Teaching and routine laboratories need to warm flasks and beakers evenly for hours without someone watching a burner. They need a bench water bath with digital temperature control: an open tank of water, with a cover, in which the vessels stand. People lower vessels in from above and read and set the temperature at the front. At the end of the day they empty the bath without lifting or tipping it. The bath shares a bench with other instruments.

The tank is wiped out with 70% ethanol, and water gets spilled on the outside. Sooner or later a bath will be left to boil dry. That must end safely, even if the temperature control itself has failed. Metal that can be touched must be earthed.

| Subject | Target or limit |
|---|---|
| Volume | 3,000 a year |
| Bench space, with all that sticks out, without cord and hose | 510 x 400 mm, 270 mm high at most |
| Mass, empty | 9 kg at most |
| Working fill | 8 L or more |
| Smallest fill that can be heated | 4 L |
| Temperature | 30 to 100 °C, within 1 °C of the set value around the vessels, at either fill |
| Heating up | Working fill from 20 to 60 °C within 40 minutes |
| Supply | 220 V, 50 Hz, earthed CEE 7/7 socket, 1,200 W at most |
| Vessels | Six flasks 85 mm across the base, 3 kg in all; at least 95 mm from where they stand to the tank's rim |
| Emptying | Through a hose of 8 mm bore to a vessel below the bench; 50 mL left at most; worked with 20 N or less at the fingers |
| Boiling dry | Heating stops without the temperature control's help and stays off until someone resets it |

# The design

**What the water asks for**

The working fill sets the power. I plan for 9.5 L. Raising it from 20 to 60 °C takes 9.5 kg x 4.19 kJ/kg K x 40 K = 1,590 kJ. A 1,000 W heater does that in 27 minutes, before losses and the warming of the metal. That leaves slack under 40 minutes and stays below the 1,200 W limit. The current is 1,000 / 220 = 4.5 A.

The other loads are small. A tank filled to the brim puts 204 mm of water, or 2 kPa, on a drain valve near the bottom. The vessels add 30 N to whatever they stand on.

**Where the heat goes in**

An element bonded under the tank would leave the floor clear, but the only way to replace it would be to replace the tank. I choose a bought U-shaped tube, 8 mm thick, lying in the water. It gives its heat straight to the water and comes out by undoing three nuts. The price is height: its top lies 25.6 mm above the floor, so the vessels need a raised rack.

The rack's top is 40 mm up. With a tank 150 mm deep, that leaves 110 mm to the rim.

**One drawn tank**

A folded and welded tank would have four corner seams of about 150 mm, all to be made tight and ground smooth. A drawn pan has no seam under water, and 3,000 a year can carry the press tools. It is 0.8 mm stainless steel 304, with an 18 mm floor radius and walls that open by 1.5°. The holes are pierced after drawing.

The rim is 354 x 325 mm, the catering size GN 2/3, so other lids of that size fit. The 9.5 L fill stands about 109 mm deep and leaves 41 mm for the water that the vessels displace.

A steel tube across the lid's finger dish would burn the fingers over boiling water, and the gap under it, about 10 mm, would take fingertips only. The handle is instead a bow of glass-filled PPS, 10 mm thick, which stands over the dish and leaves at least 27 mm under its middle 80 mm. Its top is 267 mm above the bench. Two screws hold it from below, so no metal runs through the grip.

**Electrics beside the water**

Controls under the tank would save about 100 mm of width, but every fitting in the floor would then sit above live parts. I put them in a box on the right, 104 mm wide, which the bench limit allows. The box's top runs out past its cover and turns down 12 mm, so spills on that side drip off outside. Down the front they reach the bezel and rocker switches, which have no seals in the model yet: these must be added and spill-tested.

Under the pan no mains part is bare: the pump is potted, the heater's ends wear silicone boots and the leads are insulated. Six 5 mm holes in the bottom panel let a leak out.

**Keeping the temperature even**

Without stirring, warm water collects at the top. A paddle would take standing room and need a shaft through the lid. Instead a bought 4 L/min magnet-drive pump under the floor stirs the water, with no shaft seal. At its rated flow, which the hoses will reduce, the whole fill passes in about 2.4 minutes. It draws from the drain line through a tee, so it needs no extra hole in the floor and empties with the tank. Water returns through a brass nozzle in the right wall, 32 mm above the floor. Above the rack, only 9.2 L or more would cover it. At 4 L it would spray hot water, so the pump would have to stay off, and I estimate that the water would then differ by 1.5 °C, or 3 to 4 °C at the end of heating up. At 32 mm the top of its opening is 36 mm up, 11 mm under the surface of 4 L. The rack can slide 4 mm toward the wall, onto the nozzle's head, so each end has a notch 6 mm deep, and the rack goes in either way round.

The probe lies between the heater's legs but higher, 29.6 mm over the floor, because with the pump off the water below the heater stays cold.

**Boiling dry**

A dry heater of 170 g gains about 1,000 / (0.17 x 500) = 12 K a second, so the sensor must touch it. The phial of a bought two-pole cut-out is clipped on top of the heater's sheath and leaves the water before the heater does. It opens both poles at 120 °C and stays open until its button at the rear is pressed. It works without the controller.

**Emptying from the front, through the rear**

A tap at the front would hang its hose where people work. I put the knob at the front and an 8 mm barb in the rear wall, 33 mm above the bench.

The drain sits in a sump 4 mm deep, which brings the mouth of its fitting 0.4 mm below the floor. The valve is a screw with 1 mm pitch that presses a 2 mm rubber washer into a pocket 1.6 mm deep. The metal disc then lands on the pocket's rim, so the squeeze stops at 20%, however hard the knob is turned. Three turns open it.

**Making the rest**

- **Case, control box, cover, bottom panel and pump bracket:** steel DC01, laser cut, folded (except the flat bottom panel) and powder coated. This needs no shape tools. It asks for reliefs at the flange ends and bare spots for the earth studs and under the valve bonnet, the rear barb and the cut-out's nut.
- **Rack:** stainless steel 304, cut and folded the same way, then polished.
- **Lid:** drawn like the pan, from 0.6 mm stainless steel 304, and pierced for the handle's two screws.
- **Feet:** moulded in EPDM rubber.
- **Nozzle, bonnet, stem and drain spigot:** turned from bar, with run-outs for the threads.
- **Valve body, knob, bezel and lid handle:** injection moulded, with draft and even walls. The side openings need side cores, and the handle, solid and 10 mm thick, needs a long time to cool.
- **Gaskets, felt mats, window, front film and warning sign:** die cut.
- **Bought:** heater, probe, cut-out, pump, tee, elbow, hoses, clamps, rocker switches, fuse holder, cord and fasteners.

**Putting it together from below**

1. Weld the case's seam, pump bracket and studs, then coat.
2. Fit the control box and power board, stick in the felt, and fit the outlet, valve, tee and their hoses. Seal round the outlet, the bonnet and the cut-out's nut with silicone.
3. Fit the heater, probe, spigot, nozzle and return hose to the pan. Lower the pan onto a silicone bead on the case.
4. Through the open bottom, fit the pump, pinch the last clamps and bring in the cut-out's capillary. Test for leaks.
5. Fit the display unit and switches, and wire and earth everything. Close the bottom panel and cover.

**Check against the brief**

| Target | Verdict |
|---|---|
| 3,000 a year | Processes chosen for it; not costed |
| 510 x 400 x 270 mm | Met: 457 x 354 x 267 mm, with the drain knob fully out |
| 9 kg empty | Met: 8.1 kg |
| Working fill of 8 L | Met: 9.5 L |
| 4 L can be heated | Met: about 47 mm deep; the probe's top is at 31.6 mm |
| Within 1 °C | To be tested from 30 to 100 °C, at 9.5 L and at 4 L. The pump can run at both, as 4 L stands 47 mm deep and the nozzle's opening ends at 36 mm. The stream runs under the rack and reaches the vessels through its slots and past its edges |
| 20 to 60 °C in 40 minutes | 27 minutes for the water alone; to be tested with losses |
| 220 V, 1,200 W | Met: about 1,010 W with the pump |
| Six flasks, 3 kg, 95 mm | Met: 303 x 264 mm of rack for 255 x 170 mm of flasks, and 110 mm of depth. 30 N bends the slotted plate at about 50 MPa, a quarter of yield, and by about 5 mm, with 7.6 mm free over the probe |
| Emptying | 8 mm barb: met. A few millilitres stay in the sump, valve and pump, plus a film on the flat floor: to be tested. At 0.75 mm the film alone is about 50 mL; if it stays, the floor needs a fall to the sump. Closing takes an estimated 0.2 N m, or 14 N at the knob's rim: to be tested. Pushing the hose on takes an estimated 25 N, over the 20 N: the barb must be slimmer |
| Wiping with 70% ethanol | The wetted steel, brass, PPS, PVDF, silicone and EPDM withstand it; the power must stay off until the tank is dry |
| Boiling dry | Separate cut-out with manual reset; its speed on a dry heater is to be tested |
| Touchable metal earthed | Case, control box, its cover, bottom panel, pan and heater have earth leads. The lid, rack, nozzle, probe, drain spigot, the cut-out's phial and gland, valve bonnet, rear barb and the cut-out's nut rely on contact: to be tested. Powder coat would insulate the last three, so the walls are left bare under them, and silicone round their edges keeps rust out |

These weak spots stay open:

- The nozzle's opening is covered only from about 3.1 L. From 4 L, boiling at full power uses up the 0.9 L in hand in about half an hour, and nothing stops the pump when the level is lower. It then sprays hot water under the rack. A level switch, not drawn so far, must stop it.
- Once the water falls below the probe, the cut-out alone guards the heater. In boiling water the sheath runs at about 110 °C, only 10 °C below the trip point. The cut-out's tolerance must fit in that gap.
- The lid's finger dish hangs into the tank. Under it a vessel may be only 87 mm tall with the lid on. If the buyer needs taller ones covered, the dish must be shallower.
- How warm the lid's handle gets over boiling water is to be tested.
- The probe passes under one of the rack's finger holes, 7.6 mm down, where a fingertip can touch it. The holes must move clear.
- The pan's bare rim gets nearly as hot as the water, and so does the lid. A hot-surface warning sign, ISO 7010 W017, is stuck beside them on the control box's top, in sight with the lid on or off. Whether the rim needs a guard too is to be asked of the buyer.

design.py (build123d, millimetres) builds the pieces and their assembly, and ends with product, the parts list, where each made piece names the folder of its shop programs. Its other words: bodies: what moves as one, the first standing still; joins: how the copies of a body hold; joints: a tree, each at 0 in the pose drawn; after: joints that move first; holds_by: the pair that keeps a setting, or hand, or load; loose: taken away before the rest moves; stops: copies that meet at the end of a range; followers: pushed along until they touch; springs: their two ends; cables: drawn only; order: each copy with the way it comes from, and how far; show: about six seconds of the product at work; set: formed after fitting; pushed: stays until it is moved on; carries: the load of its use; yearly: how many are made in a year; spec: the ratings, loads, sizes and flows of such a product; fills: oil, gas, sand, potting or vacuum in a vessel, not drawn. Part 1 of 2:

FILE: design.py
"""Digital laboratory water bath with circulation pump, 220 V, 1000 W."""
from math import cos, pi, radians, sin, tan

from build123d import *


# Coated steel
T, BEND_R = 0.8, 1
PANEL_T = 1
KNEE = T + BEND_R
PILOT, CLEAR = 2.6, 4.5  # for the 3.5 tapping screws
FOOT_D, FOOT_H, FOOT_WEB, FOOT_X, FOOT_Y = 27, 18, 4, 143, 128
BASE_Z, RIM_Z = FOOT_H + PANEL_T, 241
CASE_L, CASE_W, CASE_R, SEAM = 347, 317, 11, 0.6
LOW_FLANGE, TOP_FLANGE, TOP_END_FLANGE = 16, 6, 7  # the top flanges' edges centre the pan by its shoulder radius
STRIP_W, STRIP_H = 20, 210
PANEL_L, PANEL_W = CASE_L - 6, CASE_W - 6
PANEL_SCREWS = [(i * 118, j * (CASE_W / 2 - 7.5)) for i in (-1, 1) for j in (-1, 1)]
FEET = [(i * FOOT_X, j * FOOT_Y) for i in (-1, 1) for j in (-1, 1)]
WEEP_D, WEEPS = 5, [(i * 90, j * 60) for i in (-1, 0, 1) for j in (-1, 1)]  # a leak runs out below
BOX_L, BOX_W, BOX_H = 104, 300, 210
BOX_FLANGE, BOX_TAB, HOOD_H, HOOD_GAP = 14, 24, 12, 1
BOX_SCREWS = [(j * (BOX_W / 2 - 8), z) for j in (-1, 1) for z in (22, BOX_H - 36)]
TAB_SCREWS = [(22, j * (BOX_W / 2 - 17)) for j in (-1, 1)]
GLAND_Z, FUSE_Z, CUTOUT_Z, REAR_HOLE, FUSE_FLAT, CUTOUT_BUSH, RESET_TRAVEL = 30, 70, 165, 12.3, 5.2, 10, 2
GROMMETS, GROMMET_HOLE = [(30, 50), (-10, 75), (-112, 82)], 14  # heater leads; probe leads and capillary; pump leads
MAT_T, MAT_H, MAT_Z, SIDE_MAT_L, END_MAT_L, END_MAT_Y = 6, 140, 160, 320, 120, 75

# Pan, lid and rack
PAN_L, PAN_W, PAN_R, PAN_T, PAN_DEPTH, LIP_H = 354, 325, 13, 0.8, 150, 5  # GN 2/3
MOUTH_L, MOUTH_W, MOUTH_R, STEP_IN, STEP_Z, DRAFT, FLOOR_R = 326, 298, 37, 5, 16, 1.5, 18
CASE_H, FLOOR_Z = RIM_Z - PAN_T - BASE_Z, RIM_Z - PAN_DEPTH
LID_L, LID_W, LID_R, LID_T = 349, 320, 11, 0.6
SUNK, SUNK_DEPTH, CROWN, CROWN_H = (MOUTH_L - 8, MOUTH_W - 8, 50), 8.5, (248, 222, 26), 2
DISH_D, DISH_FLOOR_D, DISH_DEPTH, RING_D, RING_H = 94, 58, 16, 110, 0.8
CROWN_Z = LID_T - SUNK_DEPTH + CROWN_H
RING_Z = CROWN_Z + RING_H
HANDLE_PITCH, HANDLE_D, HANDLE_H, HANDLE_R, HANDLE_PILOT = 132, 10, 32, 14, 2.8
RACK_L, RACK_W, RACK_R, RACK_H, RACK_T, LEG_LEAN, LEG_FOOT = 303, 264, 29, 40, 0.8, 16, 13
SLOT_L, SLOT_W, SLOT_PITCH, SLOT_COUNT, SLOT_ROWS, FINGER_D, FINGER_PITCH = 68, 8, 16, 15, 128, 17, 114
NOTCH_DEPTH, NOTCH_W = 6, 26  # lets the rack past the return nozzle

# Fittings in the pan
PORT_D, PORT_PITCH, PORT_HOLE, FLANGE_D, FLANGE_T = 14, 1.5, 14.3, 22, 2
GASKET_D, GASKET_T, GASKET_SET = 23, 2, 1.6
HEATER_X, HEATER_SPAN, HEATER_L, HEATER_D, HEATER_Z = 118, 104, 225, 8, 20
HEATER_BUSH, HEATER_SEAL, HEATER_PIN, PORT_NUT_H, TAG_T = 20, 28, 36, 7, 0.8
DRAIN_X, DRAIN_Y = -104, 52
SUMP_D, SUMP_DEPTH, SUMP_SLOPE = 30, 4, 7  # the drain's mouth lies 0.4 under the floor
RETURN_Y, RETURN_DEPTH, NOZZLE_AF, NOZZLE_H, NOZZLE_L, NOZZLE_CONE = -70, 118, 19, 3, 9, 30  # 4 L covers the nozzle
KEY_AF, KEY_PILOT, KEY_DEPTH = 8, 8.2, 6  # socket for an 8 mm hexagon key
PROBE_AT, PROBE_D, PROBE_L = (122, 6), 4, 85
PROBE_Z, PROBE_THREAD, PROBE_HEAD = HEATER_Z + HEATER_D, 8, 14  # above the heater, where the water mixes with the pump off too
CAPILLARY_AT, PHIAL_X, PHIAL_D, PHIAL_L, PHIAL_CLIPS = (96, 24), 50, 4, 70, 48  # the cut-out senses the heater's sheath
SPIGOT_L, ELBOW_AXIS, ELBOW_STUB, ELBOW_THREAD, ELBOW_L = 11, 8, 13, 7.2, 12.5

# Plumbing under the pan
HOSE_ID, HOSE_OD, HOSE_R, BARB_L, BARB_D, BORE = 8, 12, 24, 15, 9, 6
CORD, RING_SET = 1.5, 1.15  # O-rings
TEE_Y, TEE_ARM = -35, 8  # the pump draws from the drain line, and so empties with the pan
OUTLET_X, OUTLET_Z, OUTLET_D, OUTLET_HEAD, OUTLET_L = -140, 33, 12, 4, 9  # barb for 8 mm laboratory hose in the rear wall
PUMP_X, PUMP_Y, PUMP_D, PUMP_AXIS, PUMP_OUTLET, PUMP_HEAD, PUMP_BACK = 60, -100, 40, 21, 13, 10, 50
PAD_L, PAD_W, PAD_T, PAD_SET, PAD_Y, PUMP_FOOT = 58, 36, 2, 1.7, -28, 7
PUMP_SCREWS = [(i * 24, 0) for i in (-1, 1)]
SHELF_Z, SHELF_T, SHELF_L, SHELF_H = 25, 1.5, 49, 36

# Drain valve, along z from the outside of the front wall
VALVE_Z, KNOB_D, KNOB_H, KNOB_GAP, CAP_D, CAP_T = 37, 28, 10, 4.5, 24.6, 0.8
STEM_D, STEM_PITCH, TURNS, KNURL_D, PISTON_D, PISTON_Z, GROOVE_D, GROOVE_W = 8, 1, 3, 6, 10, -4, 7.5, 2
BONNET_D, BONNET_PITCH, BONNET_AF, BONNET_H, BONNET_THREAD, BONNET_L = 16, 1, 19, 7, 6.5, 12
CHAMBER_R, NOSE_D, NOSE_GROOVE_D, NOSE_GROOVE_Z, PISTON_END, RELIEF_W = 7, 13.8, 11.6, -9, -8.5, 1.5
SEAT_Z, POCKET_D, DISC_D, WASHER_D, WASHER_T, WASHER_HOLE, SEAT_SET = -22, 9, 10.4, 8, 2, 3, 0.4
SPOUT_Z, SPOUT_L, BODY_L = -17, 13, 25
LIFT = TURNS * STEM_PITCH
WASHER_Z = SEAT_Z - SEAT_SET
DISC_Z = WASHER_Z + WASHER_T  # the disc lands on the rim of the washer's pocket, which limits the squeeze

# Controls
OVERLAY_W, OVERLAY_H, OVERLAY_T, OVERLAY_Z = 99, 148, 0.2, 105
SIGN_W, SIGN_Y = 60, -105
BEZEL_W, BEZEL_H, BEZEL_T, BEZEL_Z, WINDOW_W, WINDOW_H, WINDOW_T = 81, 47, 3, 124.5, 73, 35, 1
COLLAR_W, COLLAR_H, COLLAR_L, COLLAR_T, CLIP_W, CLIP_L = 74, 40, 16, 1.6, 10, 13
KEYS, KEY_HOLE, KEY_TRAVEL = [(26.5, k * 9.5) for k in (1, 0, -1)], 4, 0.25
ROCKER_W, ROCKER_H, ROCKER_PITCH, ROCKER_Z, ROCKER_TILT, ROCKER_CUT = 26, 31, 42.5, 64.5, 13, (22, 28)
DISPLAY_X, DISPLAY_W, DISPLAY_H, DISPLAY_T = -7, 50.3, 19, 8
PCB_T, FRONT_PCB, FRONT_PCB_Z, POWER_PCB, SPACER_H = 1.6, (69, 35), -6.3, (100, 66), 6
FRONT_HOLES = [(x, j * 13.5) for x in (-28, 17) for j in (-1, 1)]
POWER_HOLES = [(i * 45, j * 28) for i in (-1, 1) for j in (-1, 1)]
PROBE_PLUG, FRONT_LINK = (-16, -13.5), (2, -13.5)
MAINS_IN, HEATER_OUT, POWER_LINK, TERMINAL_PITCH = (43, 9), (43, -9), (-43, 0), 7.5
STUD_FLANGE = 0.8

# Rocker switch, along z from the panel; each pole has a sprung plunger on a see-saw contact blade
ROCKER_PIVOT, ROCKER_HALF = 0.5, 10.5
POLE_X, SWITCH_DEPTH, WELL_W, WELL_DEPTH, SPADE_W, SPADE_T = 5.5, 18, 7, 16, 6.3, 0.8
FULCRUM_Z, FORK_W, CONTACT_Y = -13.5, 4.3, -10
BLADE_L, BLADE_T, BLADE_TILT, TROUGH_W, TROUGH_H = 20, 0.8, 9, 7.85, 6.2
PLUNGER_D, PLUNGER_L, PLUNGER_TRAVEL, BARREL_D, BARREL_L = 3, 8.5, 1, 6, 9
SPRING_WIRE, SPRING_D, SPRING_FREE, SPRING_FITTED, SPRING_COILS, SPRING_RATE = 0.35, 2.8, 10, 7, 10, 1  # the rate is in N/mm
NOSE_REACH = ((ROCKER_PIVOT - FULCRUM_Z) * cos(radians(BLADE_TILT)) - SPADE_T / 2 - BLADE_T - PLUNGER_D / 2) / cos(radians(ROCKER_TILT + BLADE_TILT))
PLUNGER_Z = PLUNGER_L - PLUNGER_D / 2 - NOSE_REACH  # the plunger's top, from the rocker's pivot

ON_Z = (Align.CENTER, Align.CENTER, Align.MIN)
UNDER_Z = (Align.CENTER, Align.CENTER, Align.MAX)


def skin(points, radii, thickness):
    """A sheet's section in the XZ plane; the metal lies to the right of the line."""
    with BuildSketch(Plane.XZ) as section:
        with BuildLine():
            FilletPolyline(points, radius=radii)
            offset(amount=thickness, side=Side.RIGHT)
        make_face()
    return section.sketch


def turned(*points):
    """A round body about z from its half section (radius, z)."""
    with BuildPart() as body:
        with BuildSketch(Plane.XZ):
            with BuildLine():
                Polyline(*points, close=True)
            make_face()
        revolve(axis=Axis.Z)
    return body.part


def flange(at, inward, out, length, reach):
    """A square flange at a wall's edge; at is the middle of its outer corner."""
    with BuildPart() as lip:
        with BuildSketch(Plane.XZ):
            with BuildLine():
                RadiusArc((0, -KNEE), (KNEE, 0), KNEE)
                Line((KNEE, 0), (reach, 0))
                offset(amount=T, side=Side.RIGHT)
            make_face()
        extrude(amount=length / 2, both=True)
    return Plane(at, x_dir=inward, z_dir=out) * lip.part


def barb_line(z):
    """Half section of a barb for 8 mm hose, from its root at z downward."""
    return [(HOSE_ID / 2, z), (HOSE_ID / 2, z - BARB_L + 6), (BARB_D / 2, z - BARB_L + 5), (BARB_D / 2, z - BARB_L + 4.5), (HOSE_ID / 2 - 0.1, z - BARB_L)]


def barb():
    return turned((0, 0), *barb_line(0), (0, -BARB_L))


def wall_x(depth):
    """The inside of the pan's end wall, so far under the rim."""
    return MOUTH_L / 2 - STEP_IN - (depth - STEP_Z) * tan(radians(DRAFT))


def wall_port(y, depth):
    return Plane((wall_x(depth), y, -depth), x_dir=(0, -1, 0), z_dir=(-cos(radians(DRAFT)), 0, sin(radians(DRAFT)))).location


def outline(size, grow=0):
    with BuildSketch() as rounded:
        RectangleRounded(size[0] + 2 * grow, size[1] + 2 * grow, size[2] + grow)
    return rounded.sketch


FLOOR_PORTS = [*[(Pos(HEATER_X, j * HEATER_SPAN / 2, -PAN_DEPTH), PORT_HOLE) for j in (-1, 1)], (Pos(DRAIN_X, DRAIN_Y, -PAN_DEPTH - SUMP_DEPTH), PORT_HOLE),
               *[(Pos(*at, -PAN_DEPTH), PROBE_THREAD + 0.3) for at in (PROBE_AT, CAPILLARY_AT)]]
PAN_PORTS = [*FLOOR_PORTS, (wall_port(RETURN_Y, RETURN_DEPTH), PORT_HOLE)]


def make_pan(pierced=True):
    x, mouth, rim, flat = MOUTH_L / 2, (MOUTH_L, MOUTH_W, MOUTH_R), (PAN_L, PAN_W, PAN_R), -STEP_IN - FLOOR_R - 6
    with BuildPart() as pan:
        wall = [(x + flat, -PAN_DEPTH), (wall_x(PAN_DEPTH), -PAN_DEPTH), (x - STEP_IN, -STEP_Z), (x, 6 - STEP_Z), (x, 0), (x + 5, 0)]
        sweep(skin(wall, (FLOOR_R, 5, 4, 4), PAN_T), outline(mouth).wire())
        sweep(skin([(PAN_L / 2 - 4.5, 0), (PAN_L / 2, 0), (PAN_L / 2, -LIP_H)], 3.5, PAN_T), outline(rim).wire())
        brim = SUMP_D / 2 + SUMP_SLOPE
        with BuildSketch(Plane.XY.offset(-PAN_DEPTH)):
            add(outline(mouth, flat))
            with Locations((DRAIN_X, DRAIN_Y)):
                Circle(brim + 3, mode=Mode.SUBTRACT)
        extrude(amount=-PAN_T)
        sump = skin([(0, -SUMP_DEPTH), (SUMP_D / 2, -SUMP_DEPTH), (brim, 0), (brim + 3, 0)], 4, PAN_T)
        revolve(Pos(DRAIN_X, DRAIN_Y, -PAN_DEPTH) * sump, Axis((DRAIN_X, DRAIN_Y, 0), (0, 0, 1)))
        extrude(outline(rim, -4.5) - outline(mouth, 5), -PAN_T)
        if pierced:
            for port, d in PAN_PORTS:
                with Locations(port):
                    Cylinder(d / 2, 4, mode=Mode.SUBTRACT)
    return pan.part


def make_lid():
    x, u, r, low = SUNK[0] / 2, CROWN[0] / 2, RING_D / 2, LID_T - SUNK_DEPTH
    top = low + CROWN_H
    with BuildPart() as lid:
        extrude(outline((LID_L, LID_W, LID_R)) - outline(SUNK, 4), LID_T)
        sweep(skin([(x - 8, low), (x - 3.5, low), (x, LID_T), (x + 4, LID_T)], 3, LID_T), outline(SUNK).wire())
        extrude(Pos(0, 0, low) * (outline(SUNK, -8) - outline(CROWN, 5)), -LID_T)
        sweep(skin([(u - 2, top), (u, top), (u + 3, low), (u + 5, low)], 3, LID_T), outline(CROWN).wire())
        with BuildSketch(Plane.XY.offset(top)):
            add(outline(CROWN, -2))
            Circle(r + 4, mode=Mode.SUBTRACT)
        extrude(amount=-LID_T)
        dish = [(0, top - DISH_DEPTH), (DISH_FLOOR_D / 2, top - DISH_DEPTH), (DISH_D / 2, RING_Z), (r, RING_Z), (r + 2, top), (r + 4, top)]
        revolve(skin(dish, (15, 3, 2, 2), LID_T), Axis.Z)
        with Locations([(i * HANDLE_PITCH / 2, 0, top) for i in (-1, 1)]):
            Cylinder(CLEAR / 2, 2, mode=Mode.SUBTRACT)
    return lid.part


def make_handle():
    """A moulded bow; its screws come up through the lid, so that no metal runs through the grip."""
    x, z = HANDLE_PITCH / 2, HANDLE_H - HANDLE_D / 2
    with BuildPart() as handle:
        add(hose(HANDLE_D, 0, HANDLE_R, (-x, 0, 0), (-x, 0, z), (x, 0, z), (x, 0, 0)))
        with Locations((-x, 0, 0), (x, 0, 0)):
            Cylinder(HANDLE_PILOT / 2, 10, align=ON_Z, mode=Mode.SUBTRACT)
    return handle.part


def make_rack():
    knee_y = RACK_W / 2 + (RACK_T + BEND_R) * tan(radians(45 + LEG_LEAN / 2))
    heel_y = knee_y - RACK_H * tan(radians(LEG_LEAN))
    with BuildPart() as rack:
        with BuildSketch(Plane.XY.offset(RACK_H)):
            RectangleRounded(RACK_L, RACK_W, RACK_R)
        extrude(amount=-RACK_T)
        legs = [(LEG_FOOT - heel_y, 0), (-heel_y, 0), (-knee_y, RACK_H), (knee_y, RACK_H), (heel_y, 0), (heel_y - LEG_FOOT, 0)]
        extrude(Rot(Z=90) * skin(legs, RACK_T + BEND_R, RACK_T), RACK_L / 2 - RACK_R, both=True)
        with BuildSketch(Plane.XY.offset(RACK_H)):
            with GridLocations(SLOT_PITCH, SLOT_ROWS, SLOT_COUNT, 2):
                SlotOverall(SLOT_L, SLOT_W, rotation=90)
            with GridLocations(FINGER_PITCH, 0, 2, 1):
                Circle(FINGER_D / 2)
            with Locations((RACK_L / 2, RETURN_Y), (-RACK_L / 2, -RETURN_Y)):  # the rack goes in either way round
                RectangleRounded(2 * NOTCH_DEPTH, NOTCH_W, 3)
        extrude(amount=-RACK_T, mode=Mode.SUBTRACT)
    return rack.part


def make_case():
    x, y, long, short = CASE_L / 2, CASE_W / 2, CASE_L - 2 * CASE_R - 8, CASE_W / 2 - LOW_FLANGE - 2
    low = [((0, j * y), (0, -j), long) for j in (-1, 1)] + [((x, 0), (-1, 0), 2 * short)] + [((-x, j * (short + 2) / 2), (1, 0), short - 2) for j in (-1, 1)]
    top = low[:2] + low[3:] + [((x, 80), (-1, 0), 120), ((x, -115), (-1, 0), 50)]
    with BuildPart() as case:
        with BuildSketch():
            RectangleRounded(CASE_L, CASE_W, CASE_R)
            offset(amount=-T, mode=Mode.SUBTRACT)
            with Locations((-x, 0)):
                Rectangle(4, SEAM, mode=Mode.SUBTRACT)
        extrude(amount=CASE_H - KNEE)
        for at, inward, length in low:
            with Locations(Plane(at, x_dir=inward, z_dir=(0, 0, 1))):
                Box(4, length, 2 * KNEE, mode=Mode.SUBTRACT)
                with GridLocations(0, length + 1, 1, 2):  # bend reliefs
                    Box(4, 1, 2 * KNEE + 1, mode=Mode.SUBTRACT)
            add(flange(at, inward, (0, 0, -1), length, LOW_FLANGE))
        for at, inward, length in top:
            add(flange((*at, CASE_H), inward, (0, 0, 1), length, TOP_END_FLANGE if inward[0] else TOP_FLANGE))
        with BuildSketch():
            with Locations(PANEL_SCREWS):
                Circle(PILOT / 2)
        extrude(amount=T, mode=Mode.SUBTRACT)
        with BuildSketch(Plane.XZ.offset(y)):
            with Locations((DRAIN_X, VALVE_Z - BASE_Z)):
                Circle(BONNET_D / 2 + 0.2)
        extrude(amount=-T, mode=Mode.SUBTRACT)
        with BuildSketch(Plane.XZ.offset(-y)):
            with Locations((OUTLET_X, OUTLET_Z - BASE_Z)):
                Circle(REAR_HOLE / 2)
        extrude(amount=T, mode=Mode.SUBTRACT)
        with BuildSketch(Plane.YZ.offset(x)):
            with Locations(BOX_SCREWS):
                Circle(CLEAR / 2)
            with Locations([(u, z - BASE_Z) for u, z in GROMMETS]):
                Circle(GROMMET_HOLE / 2)
        extrude(amount=-T, mode=Mode.SUBTRACT)
    return case.part


def plate(length, width, radius, thickness, *holes):
    """A flat piece on z = 0; each of holes is a diameter and its places."""
    with BuildPart() as flat:
        with BuildSketch():
            RectangleRounded(length, width, radius)
            for d, places in holes:
                with Locations(places):
                    Circle(d / 2, mode=Mode.SUBTRACT)
        extrude(amount=thickness)
    return flat.part


def ring(outer, inner, height):
    return turned((inner / 2, 0), (outer / 2, 0), (outer / 2, height), (inner / 2, height))


def make_seam_strip():
    return plate(STRIP_W, STRIP_H, 2, T)


def make_bottom_panel():
    return plate(PANEL_L, PANEL_W, CASE_R - 3, PANEL_T, (CLEAR, PANEL_SCREWS), (PILOT, FEET), (WEEP_D, WEEPS))


def front_cutouts(grow=0):
    with BuildSketch() as holes:
        with Locations((0, BEZEL_Z)):
            RectangleRounded(COLLAR_W + 0.4 + grow, COLLAR_H + 0.4 + grow, 1)
        with Locations((-ROCKER_PITCH / 2, ROCKER_Z), (ROCKER_PITCH / 2, ROCKER_Z)):
            RectangleRounded(ROCKER_CUT[0] + grow, ROCKER_CUT[1] + grow, 0.5)
    return holes.sketch


def make_control_box():
    """The top runs out over the cover and ends in a drip lip, so that spills run off outside it."""
    y, wide, eave = BOX_W / 2, BOX_L - T, BOX_H - HOOD_H
    with BuildPart() as box:
        with BuildSketch(Plane.YZ.offset(KNEE)):
            RectangleRounded(BOX_W, 2 * BOX_H, KNEE)
            offset(amount=-T, mode=Mode.SUBTRACT)
        extrude(amount=BOX_L + HOOD_GAP + T - 2 * KNEE)
        split(bisect_by=Plane.XY.offset(KNEE))
        with BuildSketch(Plane.XZ):  # the reliefs at the top corners are welded shut and ground before coating
            with Locations((wide - KNEE, eave)):
                Rectangle(10, BOX_H, align=(Align.MIN, Align.MAX))
                Rectangle(1, 1, align=(Align.CENTER, Align.MAX))
        extrude(amount=y, both=True, mode=Mode.SUBTRACT)
        add(flange((0, 0, BOX_H), (0, 0, -1), (-1, 0, 0), BOX_W - 2 * BOX_FLANGE - 2, BOX_FLANGE))
        add(flange((BOX_L + HOOD_GAP + T, 0, BOX_H), (0, 0, -1), (1, 0, 0), BOX_W - 2 * KNEE - 1, HOOD_H))
        for x, out, top in ((0, (-1, 0, 0), BOX_H - KNEE), (wide, (1, 0, 0), eave)):
            for j in (-1, 1):
                add(flange((x, j * y, (top + KNEE) / 2), (0, -j, 0), out, top - KNEE - 2, BOX_FLANGE))
        with BuildSketch(Plane.YZ.offset(wide)):  # mitres clear the brake's punch
            Polygon((y - 4, eave - 1), (y - BOX_FLANGE, eave - 1), (y - BOX_FLANGE, eave - 15), align=None)
            mirror(about=Plane.YZ)
        extrude(amount=-T, mode=Mode.SUBTRACT)
        for j in (-1, 1):
            add(flange((wide / 2, j * y, 0), (0, -j, 0), (0, 0, -1), wide - 2 * KNEE - 2, BOX_TAB))
        with BuildSketch(Plane.YZ):
            with Locations(BOX_SCREWS):
                Circle(PILOT / 2)
        extrude(amount=wide, mode=Mode.SUBTRACT)
        with BuildSketch():
            with Locations(TAB_SCREWS):
                Circle(PILOT / 2)
        extrude(amount=T, mode=Mode.SUBTRACT)
        extrude(Plane.XZ.offset(y) * Pos(BOX_L / 2, 0) * front_cutouts(), -T, mode=Mode.SUBTRACT)
        with BuildSketch(Plane.XZ.offset(-y)):
            with Locations((BOX_L / 2, GLAND_Z), (BOX_L / 2, FUSE_Z)):
                Circle(REAR_HOLE / 2)
            with Locations((BOX_L / 2, FUSE_Z + FUSE_FLAT + 0.15)):  # a flat keeps the fuse holder from turning
                Rectangle(REAR_HOLE, 2, align=(Align.CENTER, Align.MIN), mode=Mode.SUBTRACT)
            with Locations((BOX_L / 2, CUTOUT_Z)):
                Circle(CUTOUT_BUSH / 2 + 0.15)
        extrude(amount=T, mode=Mode.SUBTRACT)
    return box.part


def make_cover():
    top = BOX_H - T - 0.5
    with BuildPart() as cover:
        extrude(skin([(BOX_L, top - KNEE), (BOX_L, -T), (1, -T)], KNEE, T), BOX_W / 2 - T - 0.5, both=True)
        add(flange((BOX_L, 0, top), (-1, 0, 0), (0, 0, 1), BOX_W - 2 * BOX_FLANGE - 4, 10))
        with BuildSketch(Plane.YZ.offset(BOX_L)):
            with Locations(BOX_SCREWS):
                Circle(CLEAR / 2)
        extrude(amount=-T, mode=Mode.SUBTRACT)
        with BuildSketch():
            with Locations(TAB_SCREWS):
                Circle(CLEAR / 2)
        extrude(amount=-T, mode=Mode.SUBTRACT)
    return cover.part


def make_pump_bracket():
    with BuildPart() as bracket:
        extrude(skin([(0, SHELF_H), (0, -SHELF_T), (-SHELF_L, -SHELF_T)], 2 * SHELF_T, SHELF_T), PAD_L / 2 + 2, both=True)
        with Locations([(T - CASE_W / 2 - PUMP_Y - PAD_Y, x) for x, _ in PUMP_SCREWS]):
            Hole(CLEAR / 2)
    return bracket.part


def make_foot():
    with BuildPart() as foot:
        add(turned((2, 0), (FOOT_D / 2, 0), (FOOT_D / 2 - 1.5, -FOOT_H), (6, -FOOT_H), (5.5, -FOOT_WEB), (2, -FOOT_WEB)))
        fillet(foot.edges().group_by(Axis.Z)[0], 1)
    return foot.part


def make_side_mat():
    return plate(SIDE_MAT_L, MAT_H, 3, MAT_T)


def make_end_mat():
    return plate(END_MAT_L, MAT_H, 3, MAT_T)


def make_gasket():
    return ring(GASKET_D, PORT_D, GASKET_T)


def make_probe_gasket():
    return ring(PROBE_HEAD + 1, PROBE_THREAD, GASKET_T)


def make_seat_washer():
    return ring(WASHER_D, WASHER_HOLE, WASHER_T)


def make_pump_pad():
    return plate(PAD_L, PAD_W, 3, PAD_T, (4, PUMP_SCREWS))


SPIGOT = [(FLANGE_D / 2 - 1, FLANGE_T), (FLANGE_D / 2, FLANGE_T - 1), (FLANGE_D / 2, 0), (PORT_D / 2, 0), (PORT_D / 2, 1 - SPIGOT_L), (PORT_D / 2 - 1, -SPIGOT_L), *barb_line(-SPIGOT_L)]


def make_spigot():
    chips = FLANGE_T - KEY_DEPTH - 2
    with BuildPart() as spigot:
        add(turned((KEY_PILOT / 2, FLANGE_T), *SPIGOT, (BORE / 2, -SPIGOT_L - BARB_L), (BORE / 2, chips - 0.4), (KEY_PILOT / 2, chips)))
        with BuildSketch(Plane.XY.offset(FLANGE_T)):
            RegularPolygon(KEY_AF / 2, 6, major_radius=False)
        extrude(amount=-KEY_DEPTH, mode=Mode.SUBTRACT)
    return spigot.part


def hex_head(across, height):
    """A hexagon on z = 0 with its top corners turned off."""
    with BuildPart() as head:
        with BuildSketch():
            RegularPolygon(across / 2, 6, major_radius=False)
        extrude(amount=height)
        add(turned((0, 0), (across / 2 + height * 1.732, 0), (across / 2, height), (0, height)), mode=Mode.INTERSECT)
    return head.part


NOZZLE_RIM, NOZZLE_PAD = (10.3, 0.7), (NOZZLE_AF / 2 - 0.2, GASKET_T - GASKET_SET)
NOZZLE = [(PORT_D / 2 - 1, -NOZZLE_L), (PORT_D / 2, 1 - NOZZLE_L), (PORT_D / 2, 0), (NOZZLE_PAD[0], 0), NOZZLE_PAD, (NOZZLE_RIM[0], NOZZLE_PAD[1]), NOZZLE_RIM,
          (NOZZLE_RIM[0] - (NOZZLE_H - NOZZLE_RIM[1]) / tan(radians(NOZZLE_CONE)), NOZZLE_H)]


def make_nozzle():
    """A round pad bears on the gasket; the rack's edge slides off the coned head."""
    with BuildPart() as nozzle:
        add(turned((KEY_PILOT / 2, -NOZZLE_L), *NOZZLE, (KEY_PILOT / 2, NOZZLE_H)))
        with BuildSketch():
            RegularPolygon(NOZZLE_AF / 2, 6, major_radius=False)
            RegularPolygon(KEY_AF / 2, 6, major_radius=False, mode=Mode.SUBTRACT)
        extrude(amount=NOZZLE_L, both=True, mode=Mode.INTERSECT)
    return nozzle.part


def make_valve_body():
    r, side, end, bore = BONNET_D / 2, Pos(0, 0, SPOUT_Z) * Rot(X=-90), -BODY_L - BARB_L, -BONNET_THREAD - 0.5
    with BuildPart() as body:
        add(turned((0, -T), (10.5, -T), (10.5, bore - 1), (9.5, bore - 3), (9.5, 1 - BODY_L), (8.5, -BODY_L), *barb_line(-BODY_L), (0, end)))
        add(side * turned((0, 0), (5.5, 0), (5.5, -SPOUT_L), *barb_line(-SPOUT_L), (0, -SPOUT_L - BARB_L)))
        fillet(body.edges().filter_by(GeomType.CIRCLE).filter_by_position(Axis.Z, -BODY_L, -BODY_L).sort_by(SortBy.RADIUS)[0], 0.5)
        add(turned((0, -T), (r + 0.2, -T), (r + 0.2, -1.8), (r, -2), (r, bore), (CHAMBER_R + 0.45, bore), (CHAMBER_R + 0.02, bore - 1.2),  # thread, lead-in, chamber and pocket
                   (CHAMBER_R - 0.1, DISC_Z), (POCKET_D / 2, DISC_Z), (POCKET_D / 2 - 0.05, SEAT_Z), (2.8, SEAT_Z), (BORE / 2, end), (0, end)), mode=Mode.SUBTRACT)
        add(side * turned((0, 0), (2.7, 0), (BORE / 2, -SPOUT_L - BARB_L), (0, -SPOUT_L - BARB_L)), mode=Mode.SUBTRACT)
    return body.part


BONNET = [(NOSE_D / 2 - 0.3, -BONNET_L), (NOSE_D / 2, 0.3 - BONNET_L), (NOSE_D / 2, -BONNET_THREAD), (BONNET_D / 2 - 0.6, -BONNET_THREAD), (BONNET_D / 2, 0.6 - BONNET_THREAD), (BONNET_D / 2, 0)]


def make_bonnet():
    stop = PISTON_Z + LIFT
    with BuildPart() as bonnet:
        add(hex_head(BONNET_AF, BONNET_H))
        add(turned((0, -BONNET_L), *BONNET, (0, 0)))
        add(Pos(0, 0, NOSE_GROOVE_Z - GROOVE_W) * ring(BONNET_D, NOSE_GROOVE_D, GROOVE_W), mode=Mode.SUBTRACT)
        add(turned((0, BONNET_H), (STEM_D / 2, BONNET_H), (STEM_D / 2, stop), (PISTON_D / 2, stop), (PISTON_D / 2, 0.8 - BONNET_L), (PISTON_D / 2 + 0.4, -BONNET_L), (0, -BONNET_L)), mode=Mode.SUBTRACT)
    return bonnet.part


STEM_END, HUB_Z, GROOVE_Z = KNOB_GAP + KNOB_H - CAP_T - 0.3, BONNET_H + 1, PISTON_Z - 1.2
STEM = [(KNURL_D / 2 - 0.5, STEM_END), (KNURL_D / 2, STEM_END - 0.5), (KNURL_D / 2, HUB_Z), (STEM_D / 2 - 0.8, HUB_Z), (STEM_D / 2, HUB_Z - 0.8),
        (STEM_D / 2, PISTON_Z + RELIEF_W), (3.3, PISTON_Z + RELIEF_W), (3.3, PISTON_Z), (PISTON_D / 2 - 0.05, PISTON_Z), (PISTON_D / 2 - 0.05, GROOVE_Z),
        (GROOVE_D / 2, GROOVE_Z), (GROOVE_D / 2, GROOVE_Z - GROOVE_W), (PISTON_D / 2 - 0.05, GROOVE_Z - GROOVE_W), (PISTON_D / 2 - 0.05, PISTON_END),
        (2.5, PISTON_END), (2.5, DISC_Z + 1.5), (DISC_D / 2, DISC_Z + 1.5), (DISC_D / 2, DISC_Z),
        (WASHER_HOLE / 2, DISC_Z), (WASHER_HOLE / 2, WASHER_Z), (2, WASHER_Z), (2, WASHER_Z - 1)]


def make_stem():
    return turned((0, STEM_END), *STEM, (0, WASHER_Z - 1))


def make_knob():
    r, face, bore = KNOB_D / 2, KNOB_GAP + KNOB_H, KNURL_D / 2 - 0.035
    with BuildPart() as knob:
        add(turned((r, KNOB_GAP), (r - 0.2, face), (CAP_D / 2 + 0.25, face), (CAP_D / 2 + 0.2, face - CAP_T), (bore, face - CAP_T), (bore, HUB_Z), (4.8, HUB_Z),
                   (4.9, face - 2.8), (r - 2.1, face - 2.8), (r - 1.9, KNOB_GAP)))
        fillet(knob.edges().group_by(Axis.Z)[-1].sort_by(SortBy.RADIUS)[-1], 0.6)
        fillet(knob.edges().filter_by_position(Axis.Z, face - 2.9, face - 2.7).filter_by(GeomType.CIRCLE), 0.5)
    return knob.part


def make_knob_cap():
    with BuildPart() as cap:
        Cylinder(CAP_D / 2, CAP_T, align=ON_Z)
    return cap.part


def make_overlay():
    with BuildPart() as overlay:
        with BuildSketch():
            with Locations((0, OVERLAY_Z)):
                RectangleRounded(OVERLAY_W, OVERLAY_H, 0.5)
            add(front_cutouts(1.5), mode=Mode.SUBTRACT)
        extrude(amount=OVERLAY_T)
    return overlay.part


def make_warning_sign():  # printed with ISO 7010 W017, hot surface
    return plate(SIGN_W, SIGN_W, 3, OVERLAY_T)


def make_bezel():
    grip = T + OVERLAY_T
    with BuildPart() as bezel:
        with BuildSketch():
            RectangleRounded(BEZEL_W, BEZEL_H, 3)
        extrude(amount=BEZEL_T, taper=2)
        fillet(bezel.edges().group_by(Axis.Z)[-1], 0.8)
        with BuildSketch(Plane.XY.offset(BEZEL_T)):
            RectangleRounded(WINDOW_W + 0.4, WINDOW_H + 0.4, 1.2)
        extrude(amount=-WINDOW_T, mode=Mode.SUBTRACT)
        with BuildSketch(Plane.YX):
            RectangleRounded(COLLAR_H, COLLAR_W, 2)
        extrude(amount=COLLAR_L, taper=0.6)
        with BuildSketch(Plane.YX):
            RectangleRounded(COLLAR_H - 2 * COLLAR_T - 0.2, COLLAR_W - 2 * COLLAR_T - 0.2, 0.6)
        extrude(amount=COLLAR_L, taper=-0.6, mode=Mode.SUBTRACT)
        with BuildSketch(Plane.YZ):  # slits that free the two side clips
            with Locations((0, -CLIP_L / 2)):
                Rectangle(CLIP_W + 2.4, CLIP_L)
            with Locations((0, -CLIP_L / 2 - grip)):
                Rectangle(CLIP_W, CLIP_L, mode=Mode.SUBTRACT)
        extrude(amount=COLLAR_W, both=True, mode=Mode.SUBTRACT)
        with BuildSketch(Plane.XZ):  # barbs: the square ledge leaves room for the wall's coat, the ramp takes up the play
            x = COLLAR_W / 2
            Polygon((x - 1, -grip), (x - 1, -grip - 5), (x - 0.1, -grip - 5), (x + 0.9, -grip - 0.8), (x + 0.9, -grip - 0.3), (x + 0.4, -grip - 0.3), (x + 0.2, -grip), align=None)
            mirror(about=Plane.YZ)
        extrude(amount=CLIP_W / 2, both=True)
        with Locations(FRONT_HOLES):
            add(turned((0.85, 0), (2.4, 0), (2.3, FRONT_PCB_Z), (0.9, FRONT_PCB_Z)))
        with BuildSketch():
            with Locations((DISPLAY_X, 0)):
                RectangleRounded(DISPLAY_W + 1.2, DISPLAY_H + 1.2, 0.5)
            with Locations(KEYS):
                Circle(KEY_HOLE / 2 + 0.2)
        extrude(amount=BEZEL_T, mode=Mode.SUBTRACT)
    return bezel.part


def make_window():
    return plate(WINDOW_W, WINDOW_H, 1, WINDOW_T, (KEY_HOLE, KEYS))


def make_display_board():
    return plate(*FRONT_PCB, 1, PCB_T, (2.5, FRONT_HOLES))


def make_power_board():
    return plate(*POWER_PCB, 2, PCB_T, (3.5, POWER_HOLES))


# Bought parts

def hose(outer, inner, radius, *points):
    with BuildPart() as tube:
        with BuildLine() as path:
            if len(points) > 2:
                FilletPolyline(points, radius=radius)
            else:
                Line(points)
        with BuildSketch(Plane(points[0], z_dir=Vector(points[1]) - Vector(points[0]))):
            Circle(outer / 2)
            if inner:
                Circle(inner / 2, mode=Mode.SUBTRACT)
        sweep(path=path.line)
    return tube.part


def make_heater():
    y, bend_x = HEATER_SPAN / 2, HEATER_SPAN / 2 - HEATER_L
    with BuildPart() as heater:
        with BuildLine() as path:
            for j in (-1, 1):
                FilletPolyline((0, j * y, 0), (0, j * y, HEATER_Z), (bend_x, j * y, HEATER_Z), radius=2 * HEATER_D)
            ThreePointArc((bend_x, -y, HEATER_Z), (-HEATER_L, 0, HEATER_Z), (bend_x, y, HEATER_Z))
        with BuildSketch():
            with Locations((0, -y)):
                Circle(HEATER_D / 2)
        sweep(path=path.wire())
        with GridLocations(0, HEATER_SPAN, 1, 2):
            add(turned((0, FLANGE_T), *SPIGOT[:4], (PORT_D / 2, -HEATER_BUSH), (HEATER_D / 2, -HEATER_BUSH), (HEATER_D / 2, -HEATER_SEAL), (2, -HEATER_SEAL), (2, -HEATER_PIN), (0, -HEATER_PIN)))
    return heater.part


def make_terminal_boot():  # grips the heater's end and its lead
    r = HEATER_D / 2
    return turned((r - 0.2, -HEATER_BUSH), (r + 1.5, -HEATER_BUSH), (r + 1.5, -HEATER_PIN), (2.5, -HEATER_PIN - 6), (1, -HEATER_PIN - 6), (1, -HEATER_PIN - 3), (r - 0.2, -HEATER_PIN + 1))


def make_sensor_bush():  # of the probe, and the capillary's gland
    with BuildPart() as bush:
        add(turned((0, 1), (PROBE_HEAD / 2, 1), (PROBE_HEAD / 2, 0), (PROBE_THREAD / 2, 0), (PROBE_THREAD / 2, -9), (0, -9)))
        add(hex_head(10, 3.5))
    return bush.part


def make_probe():
    with BuildPart() as probe:
        add(make_sensor_bush())
        add(hose(PROBE_D, 0, 2 * PROBE_D - 0.5, (0, 0, 0), (0, 0, PROBE_Z), (-PROBE_L, 0, PROBE_Z)))
        chamfer(probe.edges().sort_by(Axis.X)[0], 0.8)
    return probe.part


def make_phial():
    r, z = PHIAL_D / 2, PHIAL_L / 2
    return turned((0, z), (0.8, z), (r, z - 2), (r, 2 - z), (0.8, -z), (0, -z))


def make_phial_clip():
    rise = (HEATER_D + PHIAL_D) / 2
    with BuildPart() as clip:
        with BuildSketch(Plane.YZ):
            for grow, mode in ((0.3, Mode.ADD), (-0.1, Mode.SUBTRACT)):
                Circle(HEATER_D / 2 + grow, mode=mode)
                with Locations((0, rise / 2)):
                    SlotCenterToCenter(rise, PHIAL_D + 2 * grow, rotation=90, mode=mode)
            Rectangle(HEATER_D - 1.5, HEATER_D, align=(Align.CENTER, Align.MAX), mode=Mode.SUBTRACT)
        extrude(amount=3, both=True)
    return clip.part


def make_cutout():
    with BuildPart() as cutout:
        add(Pos(0, 0, -T - 30) * plate(36, 40, 2, 30))
        add(Pos(0, 0, -T) * ring(CUTOUT_BUSH, 5.2, 7))
        with Locations((0, 0, -T - 30)):
            with GridLocations(18, 24, 2, 2):
                Box(6.3, 0.8, 8, align=UNDER_Z)
    return cutout.part


def make_reset_button():
    return turned((0, RESET_TRAVEL - T), (2.5, RESET_TRAVEL - T), (2.5, 9), (2, 9.5), (0, 9.5))


def make_pump():
    r, inlet, outlet = PUMP_D / 2, Pos(0, 0, PUMP_AXIS) * Rot(X=90), Pos(0, 0, PUMP_AXIS + PUMP_OUTLET) * Rot(Y=-90)
    with BuildPart() as pump:
        add(inlet * turned((0, PUMP_BACK), (r - 3, PUMP_BACK), (r - 1, PUMP_BACK - 2), (r - 1, 8), (r, 8), (r, -PUMP_HEAD), *barb_line(-PUMP_HEAD), (0, -PUMP_HEAD - BARB_L)))
        add(outlet * turned((0, 0), (6, 0), (6, -r), *barb_line(-r), (0, -r - BARB_L)))
        add(Pos(0, PAD_Y) * plate(PAD_L, PAD_W, 3, PUMP_FOOT, (2.8, PUMP_SCREWS)))
        add(inlet * turned((0, 4), (r - 3, 4), (r - 3, -4), (BORE / 2, -4), (BORE / 2, -PUMP_HEAD - BARB_L), (0, -PUMP_HEAD - BARB_L)), mode=Mode.SUBTRACT)
        with Locations(outlet):
            Cylinder(BORE / 2, r + BARB_L, align=UNDER_Z, mode=Mode.SUBTRACT)
    return pump.part


def make_elbow():
    side = Pos(0, 0, -ELBOW_AXIS) * Rot(X=-90)
    with BuildPart() as elbow:
        add(turned((0, 0), (11, 0), (11, -3), (9, -5), (9, 1 - ELBOW_L), (8, -ELBOW_L), (0, -ELBOW_L)))
        add(side * turned((0, 0), (4.3, 0), (4.3, -ELBOW_STUB), *barb_line(-ELBOW_STUB), (0, -ELBOW_STUB - BARB_L)))
        add(turned((0, 0), (9.3, 0), (9.3, -RING_SET), (PORT_D / 2, -RING_SET), (PORT_D / 2, -ELBOW_THREAD), (6.2, -ELBOW_THREAD), (6.2, 1.2 - ELBOW_L), (0, 1.2 - ELBOW_L)), mode=Mode.SUBTRACT)
        with Locations(side):
            Cylinder(BORE / 2, ELBOW_STUB + BARB_L, align=UNDER_Z, mode=Mode.SUBTRACT)
    return elbow.part


TEE_ARMS = [Rot(Z=turn) * Rot(Y=90) for turn in (-90, 90, 180)]  # from the pan, to the valve, to the pump


def make_tee():
    with BuildPart() as tee:
        Box(12, 12, 12)
        with Locations(TEE_ARMS):
            add(turned((0, 0), (5, 0), (5, -TEE_ARM), *barb_line(-TEE_ARM), (0, -TEE_ARM - BARB_L)))
            Cylinder(BORE / 2, TEE_ARM + BARB_L, align=UNDER_Z, mode=Mode.SUBTRACT)
    return tee.part


def make_outlet():
    with BuildPart() as outlet:
        add(hex_head(17, OUTLET_HEAD))
        add(Pos(0, 0, OUTLET_HEAD) * Rot(X=180) * barb())
        add(turned((0, 0), (OUTLET_D / 2, 0), (OUTLET_D / 2, -OUTLET_L), *barb_line(-OUTLET_L), (0, -OUTLET_L - BARB_L)))
        Hole(BORE / 2)
    return outlet.part


def make_hose_clamp():
    with BuildPart() as clamp:
        add(Pos(0, 0, -3.5) * ring(HOSE_OD + 0.5, HOSE_OD - 0.7, 7))
        with Locations((HOSE_OD / 2 + 1.5, 0)):
            Box(3, 3, 7)
    return clamp.part


def blade_seats():
    """The fixed contact, the idle rest opposite it, and between them the forked terminal that the blade rocks in."""
    floor = -WELL_DEPTH - FULCRUM_Z
    with BuildPart() as seats:
        with Locations((0, CONTACT_Y, floor)):
            Box(SPADE_W, SPADE_T, TROUGH_H - floor, align=ON_Z)
        split(bisect_by=Plane.XY.rotated((BLADE_TILT, 0, 0)).offset(SPADE_T / 2 + TROUGH_H), keep=Keep.BOTTOM)
        mirror(about=Plane.XZ)
        with Locations((0, 0, floor)):
            Box(SPADE_W, SPADE_T, 2 - floor, align=ON_Z)
        Box(FORK_W, SPADE_T, 2, align=ON_Z, mode=Mode.SUBTRACT)
        Cylinder(SPADE_T / 2, FORK_W, rotation=(0, 90, 0))
    return seats.part


def make_rocker_frame():  # the brass terminals are drawn in one with the housing
    """The wall between the two poles' wells stops the rocker at both ends."""
    w, h, floor = ROCKER_CUT[0] - 0.4, ROCKER_CUT[1] - 0.3, ROCKER_PIVOT - 2 * cos(radians(ROCKER_TILT)) - ROCKER_HALF * sin(radians(ROCKER_TILT))
    with BuildPart() as frame:
        add(plate(ROCKER_W, ROCKER_H, 1, 2.5))
        chamfer(frame.edges().group_by(Axis.Z)[-1], 0.6)
        Box(w, h, SWITCH_DEPTH, align=UNDER_Z)
        with BuildSketch(Plane.YZ):
            Polygon((h / 2, -T - OVERLAY_T), (h / 2, -8), (h / 2 + 0.7, -T - OVERLAY_T), align=None)
            mirror(about=Plane.YZ)
        extrude(amount=5, both=True)
        with Locations([(i * POLE_X, y, -SWITCH_DEPTH) for i in (-1, 1) for y in (0, CONTACT_Y)]):
            Box(SPADE_W, SPADE_T, 9, align=UNDER_Z)
        with Locations((0, 0, floor)):
            Box(18, 2 * ROCKER_HALF + 2, 10, align=ON_Z, mode=Mode.SUBTRACT)
        with Locations((0, 0, ROCKER_PIVOT)):
            Cylinder(1.05, 20.4, rotation=(0, 90, 0), mode=Mode.SUBTRACT)
        with Locations([(i * POLE_X, 0) for i in (-1, 1)]):
            Box(WELL_W, 2 * ROCKER_HALF + 2, WELL_DEPTH, align=UNDER_Z, mode=Mode.SUBTRACT)
            add(Pos(0, 0, FULCRUM_Z) * blade_seats())
    return frame.part


def make_rocker():
    y = ROCKER_HALF
    with BuildPart() as rocker:
        with BuildSketch(Plane.YZ):
            with BuildLine():
                Polyline((-y, 4.8), (-y, -2), (y, -2), (y, 4.8))
                ThreePointArc((y, 4.8), (0, 3.2), (-y, 4.8))
            make_face()
        extrude(amount=8.8, both=True)
        Cylinder(1, 20, rotation=(0, 90, 0))
        with GridLocations(2 * POLE_X, 0, 2, 1):  # barrels for the springs and plungers
            Cylinder(BARREL_D / 2, BARREL_L, align=UNDER_Z)
            with Locations((0, 0, PLUNGER_Z + SPRING_FITTED)):
                Cylinder(PLUNGER_D / 2 + 0.05, 2 * BARREL_L, align=UNDER_Z, mode=Mode.SUBTRACT)
    return rocker.part


def make_plunger():
    r = PLUNGER_D / 2
    with BuildPart() as plunger:
        Cylinder(r, PLUNGER_L - r, align=UNDER_Z)
        with Locations((0, 0, r - PLUNGER_L)):
            Sphere(r)
    return plunger.part


def make_plunger_spring():
    return ring(SPRING_D, SPRING_D - 2 * SPRING_WIRE, SPRING_FITTED)


def make_contact_blade():
    """The plunger runs along the trough's floor; the rocker's barrel meets its cheeks, and so forces a stuck contact open."""
    low = SPADE_T / 2 + BLADE_T
    half = [(TROUGH_W / 2, low), (TROUGH_W / 2, low + TROUGH_H), (BLADE_L / 2, low + TROUGH_H)]
    with BuildPart() as contact:
        extrude(Rot(Z=90) * skin([(-y, z) for y, z in reversed(half)] + half, (1.5 * BLADE_T, BLADE_T, BLADE_T, 1.5 * BLADE_T), BLADE_T), SPADE_W / 2, both=True)
        with GridLocations(SPADE_W, 0, 2, 1):  # notches for the fork's prongs
            Box(SPADE_W - FORK_W + 0.2, SPADE_T + 0.5, low, align=ON_Z, mode=Mode.SUBTRACT)
    return contact.part


def make_key_switch():
    with BuildPart() as switch:
        Box(6, 6, 3.5, align=ON_Z)
        add(turned((0, 2), (2.2, 2), (2.2, 3), (1.75, 3), (1.75, 3.5), (0, 3.5)), mode=Mode.SUBTRACT)
    return switch.part


def make_key():
    return turned((0, 2 + KEY_TRAVEL), (2.1, 2 + KEY_TRAVEL), (2.1, 3), (1.7, 3), (1.7, 4), (1.5, 11), (0, 11))


def make_display():
    return plate(DISPLAY_W, DISPLAY_H, 0.2, DISPLAY_T)


def make_fuse_holder():
    with BuildPart() as holder:
        add(turned((0, 9), (5.5, 9), (6, 3), (7.5, 3), (7.5, 0), (6, 0), (6, -10), (5, -10), (5, -26), (0, -26)))
        with Locations((0, FUSE_FLAT + 1, 0)):
            Box(12, 2, 10, align=UNDER_Z, mode=Mode.SUBTRACT)
        with Locations((0, 0, -30), (0, 4, -30)):
            Box(4.8, 0.5, 8)
    return holder.part


def make_gland():
    with BuildPart() as gland:
        add(hex_head(15, 3.5))
        add(turned((0, 22), (6, 22), (8.3, 16), (8.3, 5.5), (5.7, 5.5), (5.7, 0), (6, 0), (6, -8), (0, -8)))
        Hole(3.25)
    return gland.part


def make_plug():  # CEE 7/7
    with BuildPart() as plug:
        add(turned((0, 0), (5, 0), (7, 18), (18.5, 34), (18.5, 52), (0, 52)))
        with Locations((-9.5, 0, 52), (9.5, 0, 52)):
            Cylinder(2.4, 19, align=ON_Z)
    return plug.part


def make_grommet():
    r = GROMMET_HOLE / 2
    return turned((4, 2), (r + 1.5, 2), (r + 1.5, 0), (r, 0), (r, -T), (r + 1.5, -T), (r + 1.5, -T - 2), (4, -T - 2))


def make_stud(d, length):  # ISO 13918 PT
    return turned((0, 0), (d / 2 + 0.75, 0), (d / 2 + 0.75, STUD_FLANGE), (d / 2, STUD_FLANGE), (d / 2, length), (0, length))


def make_earth_tag(outer, inner):
    with BuildPart() as tag:
        add(ring(outer, inner, TAG_T))
        with Locations((outer / 2 + 2, 0, 0)):
            Box(6, 3.4, TAG_T, align=ON_Z)
        with Locations((outer / 2 + 7, 0, 1.7)):
            Box(7, 3.4, 3.4)
    return tag.part


def make_screw(d, length, head_d, head_h):
    with BuildPart() as screw:
        add(turned((0, head_h), (0.34 * head_d, head_h), (head_d / 2, 0.58 * head_h), (head_d / 2, 0), (d / 2, 0), (d / 2, 0.8 * d - length), (0.1 * d, -length), (0, -length)))
        with Locations((0, 0, head_h)):
            for turn in (0, 90):
                Box(d, d / 5, head_h, rotation=(0, 0, turn), mode=Mode.SUBTRACT)
    return screw.part


def make_nut(d, across, height):
    with BuildPart() as nut:
        add(hex_head(across, height))
        Hole(d / 2)
    return nut.part


def make_o_ring(bore):
    with BuildPart() as seal:
        Torus((bore + CORD) / 2, CORD / 2)
    return seal.part


# Places; z points out of the wall or into the water
FLIP = Rot(X=180)

RIM, CASE, BOX = Pos(0, 0, RIM_Z), Pos(0, 0, BASE_Z), Pos(CASE_L / 2, 0, BASE_Z)
RIGHT = Plane.YZ.offset(CASE_L / 2).location
LEFT_IN, RIGHT_IN = Plane.YZ.offset(T - CASE_L / 2).location, RIGHT * Pos(0, 0, -T) * Rot(Y=180)
FRONT = BOX * Pos(BOX_L / 2, -BOX_W / 2) * Rot(X=90)
REAR = BOX * Pos(BOX_L / 2, BOX_W / 2) * Rot(Z=180) * Rot(X=90)
BEZEL = FRONT * Pos(0, BEZEL_Z, OVERLAY_T)
ROCKERS = [FRONT * Pos(i * ROCKER_PITCH / 2, ROCKER_Z, OVERLAY_T) for i in (1, -1)]  # power, pump
SWITCHES = [("power", -1), ("pump", 1)]  # the way each is tilted: on, off
PIVOTS = [place * Pos(0, 0, ROCKER_PIVOT) * Rot(X=i * ROCKER_TILT) for place, (_, i) in zip(ROCKERS, SWITCHES)]
POLES = [f"{name} {core}" for name, _ in SWITCHES for core in ("live", "neutral")]
PLUNGERS = [pivot * Pos(j * POLE_X, 0, PLUNGER_Z) for pivot in PIVOTS for j in (1, -1)]
BLADES = [place * Pos(j * POLE_X, 0, FULCRUM_Z) * Rot(X=-i * BLADE_TILT) for place, (_, i) in zip(ROCKERS, SWITCHES) for j in (1, -1)]
FRONT_BOARD = BEZEL * Pos(0, 0, FRONT_PCB_Z - PCB_T)
POWER_WALL = RIGHT * Pos(70, 170)
POWER_BOARD = POWER_WALL * Pos(0, 0, STUD_FLANGE + SPACER_H)
VALVE = Pos(DRAIN_X, -CASE_W / 2, VALVE_Z) * Rot(X=90)
BODY = VALVE * Rot(Z=-90)
OUTLET = Pos(OUTLET_X, CASE_W / 2, OUTLET_Z) * Rot(X=-90)
*PORTS, PROBE, CAPILLARY, RETURN = (RIM * port for port, _ in PAN_PORTS)  # PORTS: the heater's two, and the drain
SEATED, OUTSIDE = Pos(0, 0, GASKET_SET), Pos(0, 0, -PAN_T) * FLIP
ELBOW = RETURN * Pos(0, 0, -PAN_T)
HEATER_EARTH = PORTS[1] * OUTSIDE * Pos(0, 0, PORT_NUT_H)  # clamped between two nuts, clear of the gasket's give
HEATER_LEG = Pos(PHIAL_X, HEATER_SPAN / 2, FLOOR_Z + GASKET_SET + HEATER_Z)
PHIAL = HEATER_LEG * Pos(0, 0, (HEATER_D + PHIAL_D) / 2) * Rot(Y=90)
CUTOUT = REAR * Pos(0, CUTOUT_Z)
TEE, PUMP, PAD = Pos(DRAIN_X, TEE_Y, VALVE_Z), Pos(PUMP_X, PUMP_Y, SHELF_Z + PAD_SET), Pos(PUMP_X, PUMP_Y + PAD_Y, SHELF_Z)


def point(place, x=0, y=0, z=0):
    return tuple((place * Pos(x, y, z)).position)


def way(place, x=0, y=0, z=1):
    return tuple(round(v, 5) for v in Vector(point(place, x, y, z)) - place.position)


TEE_BARBS = [TEE * arm * Pos(0, 0, -TEE_ARM) for arm in TEE_ARMS]
BARBS = [PORTS[2] * SEATED * Pos(0, 0, -SPIGOT_L), TEE_BARBS[0],
         TEE_BARBS[1], BODY * Pos(0, 0, -BODY_L),
         TEE_BARBS[2], PUMP * Pos(0, PUMP_HEAD, PUMP_AXIS) * Rot(X=90) * Rot(Z=-90),
         PUMP * Pos(PUMP_D / 2, 0, PUMP_AXIS + PUMP_OUTLET) * Rot(Y=-90) * Rot(Z=180), ELBOW * Pos(0, -ELBOW_STUB, -ELBOW_AXIS) * Rot(X=-90),
         BODY * Pos(0, -SPOUT_L, SPOUT_Z) * Rot(X=-90) * Rot(Z=90), OUTLET * Pos(0, 0, -OUTLET_L)]
ENDS = [point(b, z=-0.5) for b in BARBS]
BEND = BARB_L + HOSE_R + 2
HOSES = {"Drain": (ENDS[0], (DRAIN_X, DRAIN_Y, VALVE_Z), ENDS[1]),  # each falls toward the valve or the outlet, but for the level valve hose
         "Valve": (ENDS[2], ENDS[3]),
         "Suction": (ENDS[4], point(BARBS[4], z=-BEND), (PUMP_X, TEE_Y, ENDS[5][2]), ENDS[5]),
         "Return": (ENDS[6], point(BARBS[6], z=-BEND), point(BARBS[7], z=-46), ENDS[7]),
         "Outlet": (ENDS[8], point(BARBS[8], z=-BEND), point(BARBS[9], z=-BEND), ENDS[9])}
BOARD_STUDS = [POWER_WALL * Pos(*at) for at in POWER_HOLES]
EARTHS = [RIGHT * Pos(110, 45) * Rot(Z=90), RIGHT * Pos(75, 75) * Rot(Z=180), Pos(88, -18, FLOOR_Z) * OUTSIDE,  # cord, bonding, pan
          Pos(110, 90, BASE_Z), REAR * Pos(0, 115, -T) * FLIP * Rot(Z=90), BOX * Pos(60, 60) * Rot(Z=180)]  # bottom panel, box, cover
